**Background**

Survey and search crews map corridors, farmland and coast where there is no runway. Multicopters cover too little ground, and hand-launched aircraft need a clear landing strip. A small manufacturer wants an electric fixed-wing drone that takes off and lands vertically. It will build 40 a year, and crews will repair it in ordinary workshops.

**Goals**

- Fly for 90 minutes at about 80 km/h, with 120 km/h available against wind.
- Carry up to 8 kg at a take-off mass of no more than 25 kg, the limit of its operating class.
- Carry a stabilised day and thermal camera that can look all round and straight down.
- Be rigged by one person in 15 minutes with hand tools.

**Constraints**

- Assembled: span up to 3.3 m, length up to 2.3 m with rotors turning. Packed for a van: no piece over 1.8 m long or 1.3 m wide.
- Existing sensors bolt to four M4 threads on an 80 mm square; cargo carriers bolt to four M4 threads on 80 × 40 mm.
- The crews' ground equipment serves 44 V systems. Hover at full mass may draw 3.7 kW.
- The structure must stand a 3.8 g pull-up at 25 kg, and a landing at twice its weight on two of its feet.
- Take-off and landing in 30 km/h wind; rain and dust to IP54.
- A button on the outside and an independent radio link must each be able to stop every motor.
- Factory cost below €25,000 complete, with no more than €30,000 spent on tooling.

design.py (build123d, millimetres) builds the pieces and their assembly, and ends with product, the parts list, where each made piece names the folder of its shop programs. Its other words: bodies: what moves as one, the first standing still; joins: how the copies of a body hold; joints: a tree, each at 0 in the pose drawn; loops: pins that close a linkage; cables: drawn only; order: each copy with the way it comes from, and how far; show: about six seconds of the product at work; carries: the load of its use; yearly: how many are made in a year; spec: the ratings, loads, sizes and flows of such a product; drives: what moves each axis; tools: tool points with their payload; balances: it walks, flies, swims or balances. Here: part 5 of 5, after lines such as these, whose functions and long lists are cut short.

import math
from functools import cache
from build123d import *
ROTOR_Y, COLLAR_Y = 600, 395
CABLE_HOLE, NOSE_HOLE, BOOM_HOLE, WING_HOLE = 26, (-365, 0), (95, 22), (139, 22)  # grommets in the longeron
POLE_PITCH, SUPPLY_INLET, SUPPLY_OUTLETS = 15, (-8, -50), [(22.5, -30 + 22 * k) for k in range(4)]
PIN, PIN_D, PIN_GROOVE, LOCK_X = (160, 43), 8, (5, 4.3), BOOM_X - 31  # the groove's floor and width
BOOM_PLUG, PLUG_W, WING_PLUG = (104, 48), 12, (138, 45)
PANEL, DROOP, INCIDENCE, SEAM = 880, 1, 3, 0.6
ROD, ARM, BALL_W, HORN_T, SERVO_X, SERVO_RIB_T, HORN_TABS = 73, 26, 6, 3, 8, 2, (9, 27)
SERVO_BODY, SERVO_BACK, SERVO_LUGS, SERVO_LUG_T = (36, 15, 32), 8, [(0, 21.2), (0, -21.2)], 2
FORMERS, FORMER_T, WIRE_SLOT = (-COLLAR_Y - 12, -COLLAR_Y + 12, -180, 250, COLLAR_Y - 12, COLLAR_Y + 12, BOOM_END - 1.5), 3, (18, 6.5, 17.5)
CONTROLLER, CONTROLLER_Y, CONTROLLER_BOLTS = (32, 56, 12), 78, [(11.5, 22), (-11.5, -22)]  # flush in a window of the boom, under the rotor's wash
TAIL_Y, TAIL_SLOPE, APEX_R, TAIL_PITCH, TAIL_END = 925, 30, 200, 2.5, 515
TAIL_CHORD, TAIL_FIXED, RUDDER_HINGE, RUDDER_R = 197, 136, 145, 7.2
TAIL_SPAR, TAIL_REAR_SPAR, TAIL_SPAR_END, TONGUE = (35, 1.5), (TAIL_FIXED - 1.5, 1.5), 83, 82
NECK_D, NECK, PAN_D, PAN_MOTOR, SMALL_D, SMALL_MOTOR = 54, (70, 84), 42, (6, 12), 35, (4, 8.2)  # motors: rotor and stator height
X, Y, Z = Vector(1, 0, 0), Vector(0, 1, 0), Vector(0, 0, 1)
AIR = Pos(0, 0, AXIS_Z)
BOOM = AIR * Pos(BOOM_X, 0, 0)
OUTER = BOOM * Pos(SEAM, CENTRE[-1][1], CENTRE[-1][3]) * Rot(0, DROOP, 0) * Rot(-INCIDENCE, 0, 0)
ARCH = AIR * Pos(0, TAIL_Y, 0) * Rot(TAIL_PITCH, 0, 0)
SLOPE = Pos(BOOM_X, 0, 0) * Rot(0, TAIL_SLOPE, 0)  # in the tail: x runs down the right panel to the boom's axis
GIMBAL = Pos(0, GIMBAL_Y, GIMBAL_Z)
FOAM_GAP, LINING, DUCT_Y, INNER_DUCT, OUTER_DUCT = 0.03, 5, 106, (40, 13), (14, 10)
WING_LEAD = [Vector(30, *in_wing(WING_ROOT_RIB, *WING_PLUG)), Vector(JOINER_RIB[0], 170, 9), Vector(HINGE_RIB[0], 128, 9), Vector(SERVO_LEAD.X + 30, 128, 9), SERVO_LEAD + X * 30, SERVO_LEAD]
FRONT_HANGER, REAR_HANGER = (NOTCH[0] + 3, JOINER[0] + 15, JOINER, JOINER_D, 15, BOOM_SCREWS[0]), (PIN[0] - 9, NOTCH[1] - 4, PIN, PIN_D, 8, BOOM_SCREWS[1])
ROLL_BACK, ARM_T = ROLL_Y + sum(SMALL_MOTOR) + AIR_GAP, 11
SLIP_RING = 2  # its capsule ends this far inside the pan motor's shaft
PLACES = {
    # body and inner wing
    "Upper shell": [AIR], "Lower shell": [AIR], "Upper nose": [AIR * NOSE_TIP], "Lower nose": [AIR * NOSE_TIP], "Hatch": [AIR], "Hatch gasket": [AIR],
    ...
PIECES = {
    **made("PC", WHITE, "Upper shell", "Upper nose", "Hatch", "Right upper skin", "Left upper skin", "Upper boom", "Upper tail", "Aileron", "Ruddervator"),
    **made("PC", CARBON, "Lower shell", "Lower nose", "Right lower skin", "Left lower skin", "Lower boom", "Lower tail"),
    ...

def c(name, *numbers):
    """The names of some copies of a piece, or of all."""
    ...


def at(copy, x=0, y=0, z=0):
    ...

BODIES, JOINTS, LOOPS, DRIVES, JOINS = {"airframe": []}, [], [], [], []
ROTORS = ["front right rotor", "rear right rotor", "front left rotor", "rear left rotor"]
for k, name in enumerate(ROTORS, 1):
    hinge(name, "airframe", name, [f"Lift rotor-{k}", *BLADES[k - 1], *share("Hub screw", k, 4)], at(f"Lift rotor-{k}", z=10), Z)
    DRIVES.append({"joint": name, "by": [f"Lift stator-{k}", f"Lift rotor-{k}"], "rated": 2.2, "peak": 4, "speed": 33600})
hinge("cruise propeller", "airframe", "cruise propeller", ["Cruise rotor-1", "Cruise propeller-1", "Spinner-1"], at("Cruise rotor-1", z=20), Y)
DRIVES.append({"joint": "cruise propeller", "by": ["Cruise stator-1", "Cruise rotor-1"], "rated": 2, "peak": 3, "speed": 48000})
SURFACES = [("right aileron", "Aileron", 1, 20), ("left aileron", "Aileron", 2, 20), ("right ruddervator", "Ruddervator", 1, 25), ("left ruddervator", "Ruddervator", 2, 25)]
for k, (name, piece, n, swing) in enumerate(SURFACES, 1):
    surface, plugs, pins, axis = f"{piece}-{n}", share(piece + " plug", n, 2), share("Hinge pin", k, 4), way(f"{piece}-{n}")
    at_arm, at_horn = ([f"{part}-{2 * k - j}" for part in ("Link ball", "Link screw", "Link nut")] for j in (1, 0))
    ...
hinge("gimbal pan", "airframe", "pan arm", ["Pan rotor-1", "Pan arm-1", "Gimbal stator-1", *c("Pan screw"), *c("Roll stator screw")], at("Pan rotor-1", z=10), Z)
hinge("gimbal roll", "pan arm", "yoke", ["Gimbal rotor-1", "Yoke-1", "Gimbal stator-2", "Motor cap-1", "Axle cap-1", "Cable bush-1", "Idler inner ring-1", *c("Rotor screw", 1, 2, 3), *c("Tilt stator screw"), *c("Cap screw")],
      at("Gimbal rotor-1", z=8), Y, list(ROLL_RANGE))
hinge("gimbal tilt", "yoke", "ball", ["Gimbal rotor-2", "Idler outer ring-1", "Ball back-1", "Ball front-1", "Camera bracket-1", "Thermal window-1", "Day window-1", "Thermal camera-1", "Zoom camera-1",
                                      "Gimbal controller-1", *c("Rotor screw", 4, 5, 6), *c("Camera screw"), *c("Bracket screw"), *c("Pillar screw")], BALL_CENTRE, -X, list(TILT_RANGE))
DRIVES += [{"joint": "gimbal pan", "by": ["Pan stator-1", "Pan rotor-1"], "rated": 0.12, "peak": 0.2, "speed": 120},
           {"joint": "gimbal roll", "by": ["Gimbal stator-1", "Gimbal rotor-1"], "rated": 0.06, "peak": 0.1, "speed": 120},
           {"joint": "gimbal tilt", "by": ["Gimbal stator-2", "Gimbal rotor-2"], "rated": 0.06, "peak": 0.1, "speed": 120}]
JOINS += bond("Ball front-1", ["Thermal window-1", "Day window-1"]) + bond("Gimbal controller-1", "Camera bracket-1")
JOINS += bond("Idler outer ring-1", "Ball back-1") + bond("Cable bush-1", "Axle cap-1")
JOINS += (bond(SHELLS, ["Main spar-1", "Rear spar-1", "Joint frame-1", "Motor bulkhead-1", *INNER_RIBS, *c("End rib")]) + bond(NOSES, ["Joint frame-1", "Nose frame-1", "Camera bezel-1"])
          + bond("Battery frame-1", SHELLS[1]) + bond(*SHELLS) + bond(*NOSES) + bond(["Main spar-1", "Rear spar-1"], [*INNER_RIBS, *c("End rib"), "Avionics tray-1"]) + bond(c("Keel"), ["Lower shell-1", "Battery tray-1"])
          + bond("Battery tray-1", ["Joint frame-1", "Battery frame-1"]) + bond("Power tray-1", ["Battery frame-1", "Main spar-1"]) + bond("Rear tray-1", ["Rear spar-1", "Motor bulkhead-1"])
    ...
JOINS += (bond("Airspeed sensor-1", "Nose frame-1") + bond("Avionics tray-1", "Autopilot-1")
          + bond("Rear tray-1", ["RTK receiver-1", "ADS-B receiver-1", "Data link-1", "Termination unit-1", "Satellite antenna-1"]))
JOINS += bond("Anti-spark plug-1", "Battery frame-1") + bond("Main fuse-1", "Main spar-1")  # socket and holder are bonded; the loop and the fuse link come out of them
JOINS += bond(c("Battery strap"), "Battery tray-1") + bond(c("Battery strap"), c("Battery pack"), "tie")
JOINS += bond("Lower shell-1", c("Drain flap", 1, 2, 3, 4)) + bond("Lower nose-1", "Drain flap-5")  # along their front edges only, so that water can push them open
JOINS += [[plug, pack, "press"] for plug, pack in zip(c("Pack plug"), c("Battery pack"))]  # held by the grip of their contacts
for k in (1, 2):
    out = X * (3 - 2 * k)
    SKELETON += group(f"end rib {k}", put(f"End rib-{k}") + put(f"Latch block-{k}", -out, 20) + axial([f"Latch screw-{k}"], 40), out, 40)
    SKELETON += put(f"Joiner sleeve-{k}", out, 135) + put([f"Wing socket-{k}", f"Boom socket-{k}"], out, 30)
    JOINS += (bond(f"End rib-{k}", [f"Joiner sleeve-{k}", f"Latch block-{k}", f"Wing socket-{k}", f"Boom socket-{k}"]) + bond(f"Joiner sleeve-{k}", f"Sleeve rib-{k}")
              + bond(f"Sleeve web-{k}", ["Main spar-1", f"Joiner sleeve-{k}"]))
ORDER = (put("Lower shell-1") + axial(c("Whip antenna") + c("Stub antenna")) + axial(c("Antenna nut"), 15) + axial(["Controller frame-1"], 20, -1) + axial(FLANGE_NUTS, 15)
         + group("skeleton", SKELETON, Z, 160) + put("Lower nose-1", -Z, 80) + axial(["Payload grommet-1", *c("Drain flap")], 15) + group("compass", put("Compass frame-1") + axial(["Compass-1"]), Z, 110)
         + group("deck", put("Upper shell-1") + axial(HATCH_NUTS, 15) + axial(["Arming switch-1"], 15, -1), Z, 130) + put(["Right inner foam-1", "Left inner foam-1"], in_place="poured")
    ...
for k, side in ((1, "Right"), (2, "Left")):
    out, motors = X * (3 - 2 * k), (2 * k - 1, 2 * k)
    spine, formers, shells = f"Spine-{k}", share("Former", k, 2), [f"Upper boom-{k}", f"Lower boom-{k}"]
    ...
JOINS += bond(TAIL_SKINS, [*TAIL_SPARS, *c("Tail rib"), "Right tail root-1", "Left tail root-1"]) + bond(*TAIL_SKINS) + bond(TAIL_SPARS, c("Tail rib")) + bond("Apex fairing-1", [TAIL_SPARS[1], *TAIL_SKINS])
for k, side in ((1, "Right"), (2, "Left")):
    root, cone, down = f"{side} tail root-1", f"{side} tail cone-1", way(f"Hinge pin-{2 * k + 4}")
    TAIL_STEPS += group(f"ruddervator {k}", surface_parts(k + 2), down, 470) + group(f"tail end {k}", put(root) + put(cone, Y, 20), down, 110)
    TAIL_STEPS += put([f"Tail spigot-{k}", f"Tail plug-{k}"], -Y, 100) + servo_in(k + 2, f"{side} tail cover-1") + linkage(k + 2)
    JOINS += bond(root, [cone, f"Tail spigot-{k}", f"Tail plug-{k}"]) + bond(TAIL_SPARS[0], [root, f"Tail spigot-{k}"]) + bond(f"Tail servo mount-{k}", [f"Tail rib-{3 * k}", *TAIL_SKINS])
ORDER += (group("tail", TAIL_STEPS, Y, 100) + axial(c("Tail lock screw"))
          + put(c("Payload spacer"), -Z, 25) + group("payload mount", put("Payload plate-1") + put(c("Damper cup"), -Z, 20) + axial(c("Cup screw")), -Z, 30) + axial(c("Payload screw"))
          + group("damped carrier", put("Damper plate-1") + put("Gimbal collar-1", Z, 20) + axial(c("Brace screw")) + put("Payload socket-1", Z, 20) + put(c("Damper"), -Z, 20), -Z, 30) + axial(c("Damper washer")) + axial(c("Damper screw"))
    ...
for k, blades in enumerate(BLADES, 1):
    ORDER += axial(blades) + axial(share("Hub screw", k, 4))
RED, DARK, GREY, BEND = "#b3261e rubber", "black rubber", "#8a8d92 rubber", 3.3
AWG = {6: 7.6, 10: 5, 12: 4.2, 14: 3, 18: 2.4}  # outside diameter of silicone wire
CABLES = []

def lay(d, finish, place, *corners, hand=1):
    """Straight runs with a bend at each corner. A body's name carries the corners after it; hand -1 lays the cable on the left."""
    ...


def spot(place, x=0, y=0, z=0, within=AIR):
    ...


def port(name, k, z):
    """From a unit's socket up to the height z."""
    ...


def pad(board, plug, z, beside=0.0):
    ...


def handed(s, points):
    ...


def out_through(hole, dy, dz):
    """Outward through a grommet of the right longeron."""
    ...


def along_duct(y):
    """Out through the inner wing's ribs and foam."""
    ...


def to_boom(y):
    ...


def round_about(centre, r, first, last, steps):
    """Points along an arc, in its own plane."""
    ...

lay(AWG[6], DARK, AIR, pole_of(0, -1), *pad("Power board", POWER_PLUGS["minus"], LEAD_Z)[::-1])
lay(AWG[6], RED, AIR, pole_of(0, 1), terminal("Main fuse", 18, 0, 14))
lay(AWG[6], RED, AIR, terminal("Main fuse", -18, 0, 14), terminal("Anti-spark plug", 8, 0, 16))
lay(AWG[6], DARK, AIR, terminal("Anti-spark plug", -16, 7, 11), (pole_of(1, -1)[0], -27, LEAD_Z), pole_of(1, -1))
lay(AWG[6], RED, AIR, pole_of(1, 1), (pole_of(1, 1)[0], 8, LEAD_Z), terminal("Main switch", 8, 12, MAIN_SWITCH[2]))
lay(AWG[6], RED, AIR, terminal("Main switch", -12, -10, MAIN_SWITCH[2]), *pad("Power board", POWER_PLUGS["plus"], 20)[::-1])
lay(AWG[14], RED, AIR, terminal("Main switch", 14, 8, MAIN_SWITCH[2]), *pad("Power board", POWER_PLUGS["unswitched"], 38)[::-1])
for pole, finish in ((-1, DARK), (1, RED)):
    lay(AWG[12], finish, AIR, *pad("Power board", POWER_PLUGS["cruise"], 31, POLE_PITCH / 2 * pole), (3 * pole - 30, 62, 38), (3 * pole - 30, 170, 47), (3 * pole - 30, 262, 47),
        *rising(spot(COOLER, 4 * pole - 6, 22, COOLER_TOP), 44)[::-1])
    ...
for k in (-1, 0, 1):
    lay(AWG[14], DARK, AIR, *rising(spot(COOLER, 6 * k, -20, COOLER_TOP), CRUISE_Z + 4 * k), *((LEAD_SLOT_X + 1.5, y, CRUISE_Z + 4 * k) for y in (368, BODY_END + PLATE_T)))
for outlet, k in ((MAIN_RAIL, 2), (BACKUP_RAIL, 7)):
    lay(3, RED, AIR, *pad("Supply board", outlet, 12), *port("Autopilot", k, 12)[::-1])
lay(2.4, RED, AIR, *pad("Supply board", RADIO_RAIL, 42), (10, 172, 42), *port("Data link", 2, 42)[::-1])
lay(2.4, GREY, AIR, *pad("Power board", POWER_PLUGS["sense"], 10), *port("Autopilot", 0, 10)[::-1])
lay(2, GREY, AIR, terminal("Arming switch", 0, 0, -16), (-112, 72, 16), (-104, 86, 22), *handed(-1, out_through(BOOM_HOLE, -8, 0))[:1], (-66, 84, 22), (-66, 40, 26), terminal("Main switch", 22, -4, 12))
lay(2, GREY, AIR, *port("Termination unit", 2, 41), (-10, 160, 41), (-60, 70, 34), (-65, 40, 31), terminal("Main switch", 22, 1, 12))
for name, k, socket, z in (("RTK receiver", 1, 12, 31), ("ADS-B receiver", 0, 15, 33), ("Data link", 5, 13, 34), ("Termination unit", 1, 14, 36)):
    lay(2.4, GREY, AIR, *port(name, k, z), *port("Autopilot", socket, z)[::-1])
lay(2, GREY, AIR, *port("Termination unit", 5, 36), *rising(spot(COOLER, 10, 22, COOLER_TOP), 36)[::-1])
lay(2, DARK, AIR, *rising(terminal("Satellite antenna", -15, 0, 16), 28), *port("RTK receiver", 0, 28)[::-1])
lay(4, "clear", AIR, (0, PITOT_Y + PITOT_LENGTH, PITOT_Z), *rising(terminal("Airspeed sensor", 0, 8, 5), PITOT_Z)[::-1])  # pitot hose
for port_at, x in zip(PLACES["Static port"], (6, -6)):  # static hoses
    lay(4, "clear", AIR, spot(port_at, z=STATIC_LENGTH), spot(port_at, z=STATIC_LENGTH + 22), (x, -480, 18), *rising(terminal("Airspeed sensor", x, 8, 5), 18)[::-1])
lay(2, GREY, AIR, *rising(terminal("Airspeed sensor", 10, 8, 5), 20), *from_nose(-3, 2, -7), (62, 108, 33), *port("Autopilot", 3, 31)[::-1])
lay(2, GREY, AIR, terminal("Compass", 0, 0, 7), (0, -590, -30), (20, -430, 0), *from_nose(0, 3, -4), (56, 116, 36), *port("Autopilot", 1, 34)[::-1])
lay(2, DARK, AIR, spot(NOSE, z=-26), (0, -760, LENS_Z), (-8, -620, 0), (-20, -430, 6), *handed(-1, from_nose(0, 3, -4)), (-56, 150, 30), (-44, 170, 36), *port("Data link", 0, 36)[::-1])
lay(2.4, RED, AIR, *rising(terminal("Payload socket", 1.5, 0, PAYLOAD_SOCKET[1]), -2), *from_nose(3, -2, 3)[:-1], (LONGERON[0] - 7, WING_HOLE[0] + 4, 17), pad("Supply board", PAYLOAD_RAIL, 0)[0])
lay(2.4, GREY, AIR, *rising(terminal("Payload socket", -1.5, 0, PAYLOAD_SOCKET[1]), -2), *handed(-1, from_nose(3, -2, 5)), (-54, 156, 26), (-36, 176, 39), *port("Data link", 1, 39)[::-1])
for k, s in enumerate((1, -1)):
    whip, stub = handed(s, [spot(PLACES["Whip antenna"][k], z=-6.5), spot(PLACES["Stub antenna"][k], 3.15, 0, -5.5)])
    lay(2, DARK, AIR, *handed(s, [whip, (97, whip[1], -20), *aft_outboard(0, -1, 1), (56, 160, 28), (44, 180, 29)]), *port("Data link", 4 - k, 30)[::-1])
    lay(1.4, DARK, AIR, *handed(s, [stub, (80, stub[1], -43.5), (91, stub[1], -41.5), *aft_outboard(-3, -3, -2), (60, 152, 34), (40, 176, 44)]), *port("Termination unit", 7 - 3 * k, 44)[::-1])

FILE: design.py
# wings, booms and tail
for s, outlets, signals, throttle in ((1, (1, 2), (10, 6), 3), (-1, (0, 3), (9, 5), 0)):
    tail_rail, wing_rail = (handed(s, pad("Servo board", SUPPLY_OUTLETS[k], z)) for k, z in zip(outlets, (29, 27)))
    tail_signal, wing_signal = (handed(s, port("Autopilot", k, z)) for k, z in zip(signals, (21, 24)))
    lay(3, GREY, AIR, *handed(s, port("Termination unit", throttle, 38)), (36, 168, 38), (56, 106, 31), *out_through(BOOM_HOLE, 4, 8), *to_boom(BOOM_PLUG[0] + 1), hand=s)
    lay(3, RED, AIR, *tail_rail, *out_through(BOOM_HOLE, -2, 8.5), (122, 106, 26), *to_boom(BOOM_PLUG[0] + 6), hand=s)
    lay(2, GREY, AIR, *tail_signal, (58, 104, 18), *out_through(BOOM_HOLE, 6, -4), *to_boom(BOOM_PLUG[0] + 10), hand=s)
    for d, finish, start, dy in ((3, RED, wing_rail, 1.5), (2, GREY, wing_signal, -1.5)):
        socket = spot(PLACES["Wing socket"][0], dy, 0, -11.5)
        lay(d, finish, AIR, *start, *out_through(WING_HOLE, 2 * dy, 6), *along_duct(DUCT_Y + 14 + dy), (socket[0] - 16, *socket[1:]), socket, hand=s)
    lay(3, GREY, OUTER, spot(PLACES["Wing plug"][0], z=-12, within=OUTER), *(tuple(p) for p in WING_LEAD), hand=s)
    for end in (-1, 1):
        y0, y1, controller = BOOM_PLUG[0], FRONT_HANGER[0] - 8 if end < 0 else PIN[0] + 24, end * (ROTOR_Y - CONTROLLER_Y - CONTROLLER[1] / 2)
        for pole, finish in ((-1, DARK), (1, RED)):
            lay(AWG[12], finish, BOOM, (pole * 8.2, y0 + end * 12, 18), (pole * 9, y0 + end * 22, 17.5), (pole * 9, y1, 17), (pole * 2.2, y1 + end * 45, WIRE_SLOT[2]), (pole * 2.2, end * 425, WIRE_SLOT[2]),
                (pole * 4, end * 480, 20.5), (pole * 4, controller, 20.5), hand=s)
        lay(2, GREY, BOOM, (PLUG_W / 2, y0 + end * 2, 17.5), (13, y0 + end * 3, 13.5), (13, y1, 13.5), (6, y1 + end * 45, WIRE_SLOT[2]), (6, end * 425, WIRE_SLOT[2]), (10, end * 480, 19), (10, controller, 19), hand=s)
        for x in (-8, 0, 8):
            lay(AWG[14], DARK, BOOM, (x, end * (ROTOR_Y - CONTROLLER_Y + CONTROLLER[1] / 2), 20), (x, end * (ROTOR_Y - math.sqrt(31**2 - x * x)), 20), hand=s)
    lay(3, GREY, BOOM, (-PLUG_W / 2, BOOM_PLUG[0], 17.5), (-13.5, BOOM_PLUG[0] + 2, 12.5), (-13.5, PIN[0] + 24, 12.5), (-6, PIN[0] + 69, WIRE_SLOT[2]), (-6, 420, WIRE_SLOT[2]), (-17, 470, 7),
        (-27, 540, 2), (-27, 650, 2), (-15, 700, 8), (-6, 770, WIRE_SLOT[2]), spot(PLACES["Tail jack"][0], -6, 0, -8, BOOM), hand=s)
    lay(3, GREY, BOOM, spot(PLACES["Tail plug"][0], z=-8, within=BOOM), (4, TAIL_Y + sum(TAIL_SPAR) + 8, WIRE_SLOT[2]), spot(ARCH * SLOPE, 4, RUDDER_HINGE - ROD - SERVO_BACK, 0, BOOM),
        spot(PLACES["Servo case"][2], -SERVO_BACK, 0, -SERVO_BODY[2], BOOM), hand=s)

# gimbal: from the slip ring through the pan arm; the leads twist in the hollow shafts of roll and tilt
ARM_WAY = round_about((ROLL_BACK - 50, NECK[1] - ARM_T - 50), 57.5, 90, 0, 8)


def down_the_arm(x, z):
    return ["pan arm", (x, 0, NECK[1] + SLIP_RING), *((x, y, h) for y, h in [(0, ARM_WAY[0][1]), *ARM_WAY, (ARM_WAY[-1][0], z)])]


def round_the_yoke(s):
    return ["yoke", (s * 0.8, 62.8, 0), *((s * x, y, 0) for x, y in round_about((0, 0), 63, 80, 36, 5))]


lay(1, GREY, GIMBAL, *down_the_arm(1.8, 5.6), (1.8, ROLL_BACK, 5.6))
lay(1, GREY, GIMBAL, *down_the_arm(0.7, 0), *round_the_yoke(1), (52.3, 31, 0), (52.3, SMALL_D / 2, 0))
lay(1.6, DARK, GIMBAL, *down_the_arm(-0.8, 0), *round_the_yoke(-1), (-52, 31, 0), (-52, 0, 0), "ball", (-24, 0, 0), spot(PLACES["Gimbal controller"][0], z=7, within=GIMBAL))
for z, side in ((12, 15), (-12, 16)):
    lay(1.2, DARK, GIMBAL, "ball", spot(PLACES["Gimbal controller"][0], 0, z, 7, GIMBAL), (-24, 0, z), (-side, 0, z))

# design loads in newtons, for a take-off mass of 25 kg
ROTOR_LOAD, CRUISE_THRUST = 123, 70  # twice a rotor's share of the weight; at its 2000 W a rotor pulls about 104
WING_LOAD, TAIL_LOAD, PAYLOAD_LOAD = 230, 120, 300  # an outer wing, the tail and 8 kg of payload in a pull-up of 3.8 g
SPIN = dict(zip(ROTORS, (-1, 1, 1, -1)))
product = {
    "name": "Fixed-wing VTOL survey aircraft",
    "yearly": 40,
    "pieces": PIECES, "bodies": BODIES, "joins": JOINS, "joints": JOINTS, "loops": LOOPS, "drives": DRIVES, "cables": CABLES, "order": ORDER,
    "balances": True,
    # either station bears the 8 kg, but only sensors up to 2 kg balance in the nose; more hangs on the cargo rails, under the centre of gravity
    "tools": [{"on": "Cargo rail-1", "at": (at("Cargo rail-1") + at("Cargo rail-2")) / 2, "payload_kg": 8}],
    "carries": [{"on": c("Cargo rail"), "newtons": 80}, {"on": c("Payload rail"), "newtons": 80}],
    "show": [
        {"move": {**{name: 1440 * turn for name, turn in SPIN.items()}, "gimbal tilt": -90}, "seconds": 1.6, "steady": True},
        {"move": {**{name: 2160 * turn for name, turn in SPIN.items()}, "cruise propeller": 720, "gimbal tilt": -35, "gimbal pan": 60, "right ruddervator": 20, "left ruddervator": 20}, "seconds": 1.2, "steady": True},
        {"move": {"cruise propeller": 1800, "right aileron": 18, "left aileron": -18, "right ruddervator": -15, "left ruddervator": 15, "gimbal pan": 180, "gimbal roll": 30}, "seconds": 1.2, "steady": True},
        {"move": {"cruise propeller": 2880, "right aileron": -18, "left aileron": 18, "right ruddervator": 15, "left ruddervator": -15, "gimbal pan": 300, "gimbal roll": -30}, "seconds": 1.2, "steady": True},
        {"move": {**{name: 3240 * turn for name, turn in SPIN.items()}, "cruise propeller": 3240, **{s[0]: 0 for s in SURFACES}, "gimbal pan": 360, "gimbal roll": 0, "gimbal tilt": 0}, "seconds": 1.2, "steady": True}],
    "spec": {"size": [2990, 1940, 600], "grams": 17800,  # 17 kg empty, and an estimated 0.8 kg for the gimbal and its mount
             "loads": [*({"on": plate, "newtons": ROTOR_LOAD, "way": Z, "at": at(plate)} for plate in c("Motor plate")),
                       {"on": "Cruise plate-1", "newtons": CRUISE_THRUST, "way": -Y, "at": at("Cruise plate-1")},
                       *({"on": spar, "newtons": WING_LOAD, "way": Z, "at": at(spar, 0.4 * PANEL, 20)} for spar in c("Outer spar")),
                       {"on": "Tail spar-1", "newtons": TAIL_LOAD, "way": -Z, "at": at("Tail spar-1", 0, 295)},
                       *({"on": rail, "newtons": PAYLOAD_LOAD / 2, "way": -Z, "at": at(rail)} for rail in c("Payload rail") + c("Cargo rail"))],
             "mates": [[rail, "M4"] for rail in c("Payload rail") + c("Cargo rail")], "volts": 44, "watts": 3700,
             "ip": 54},
}
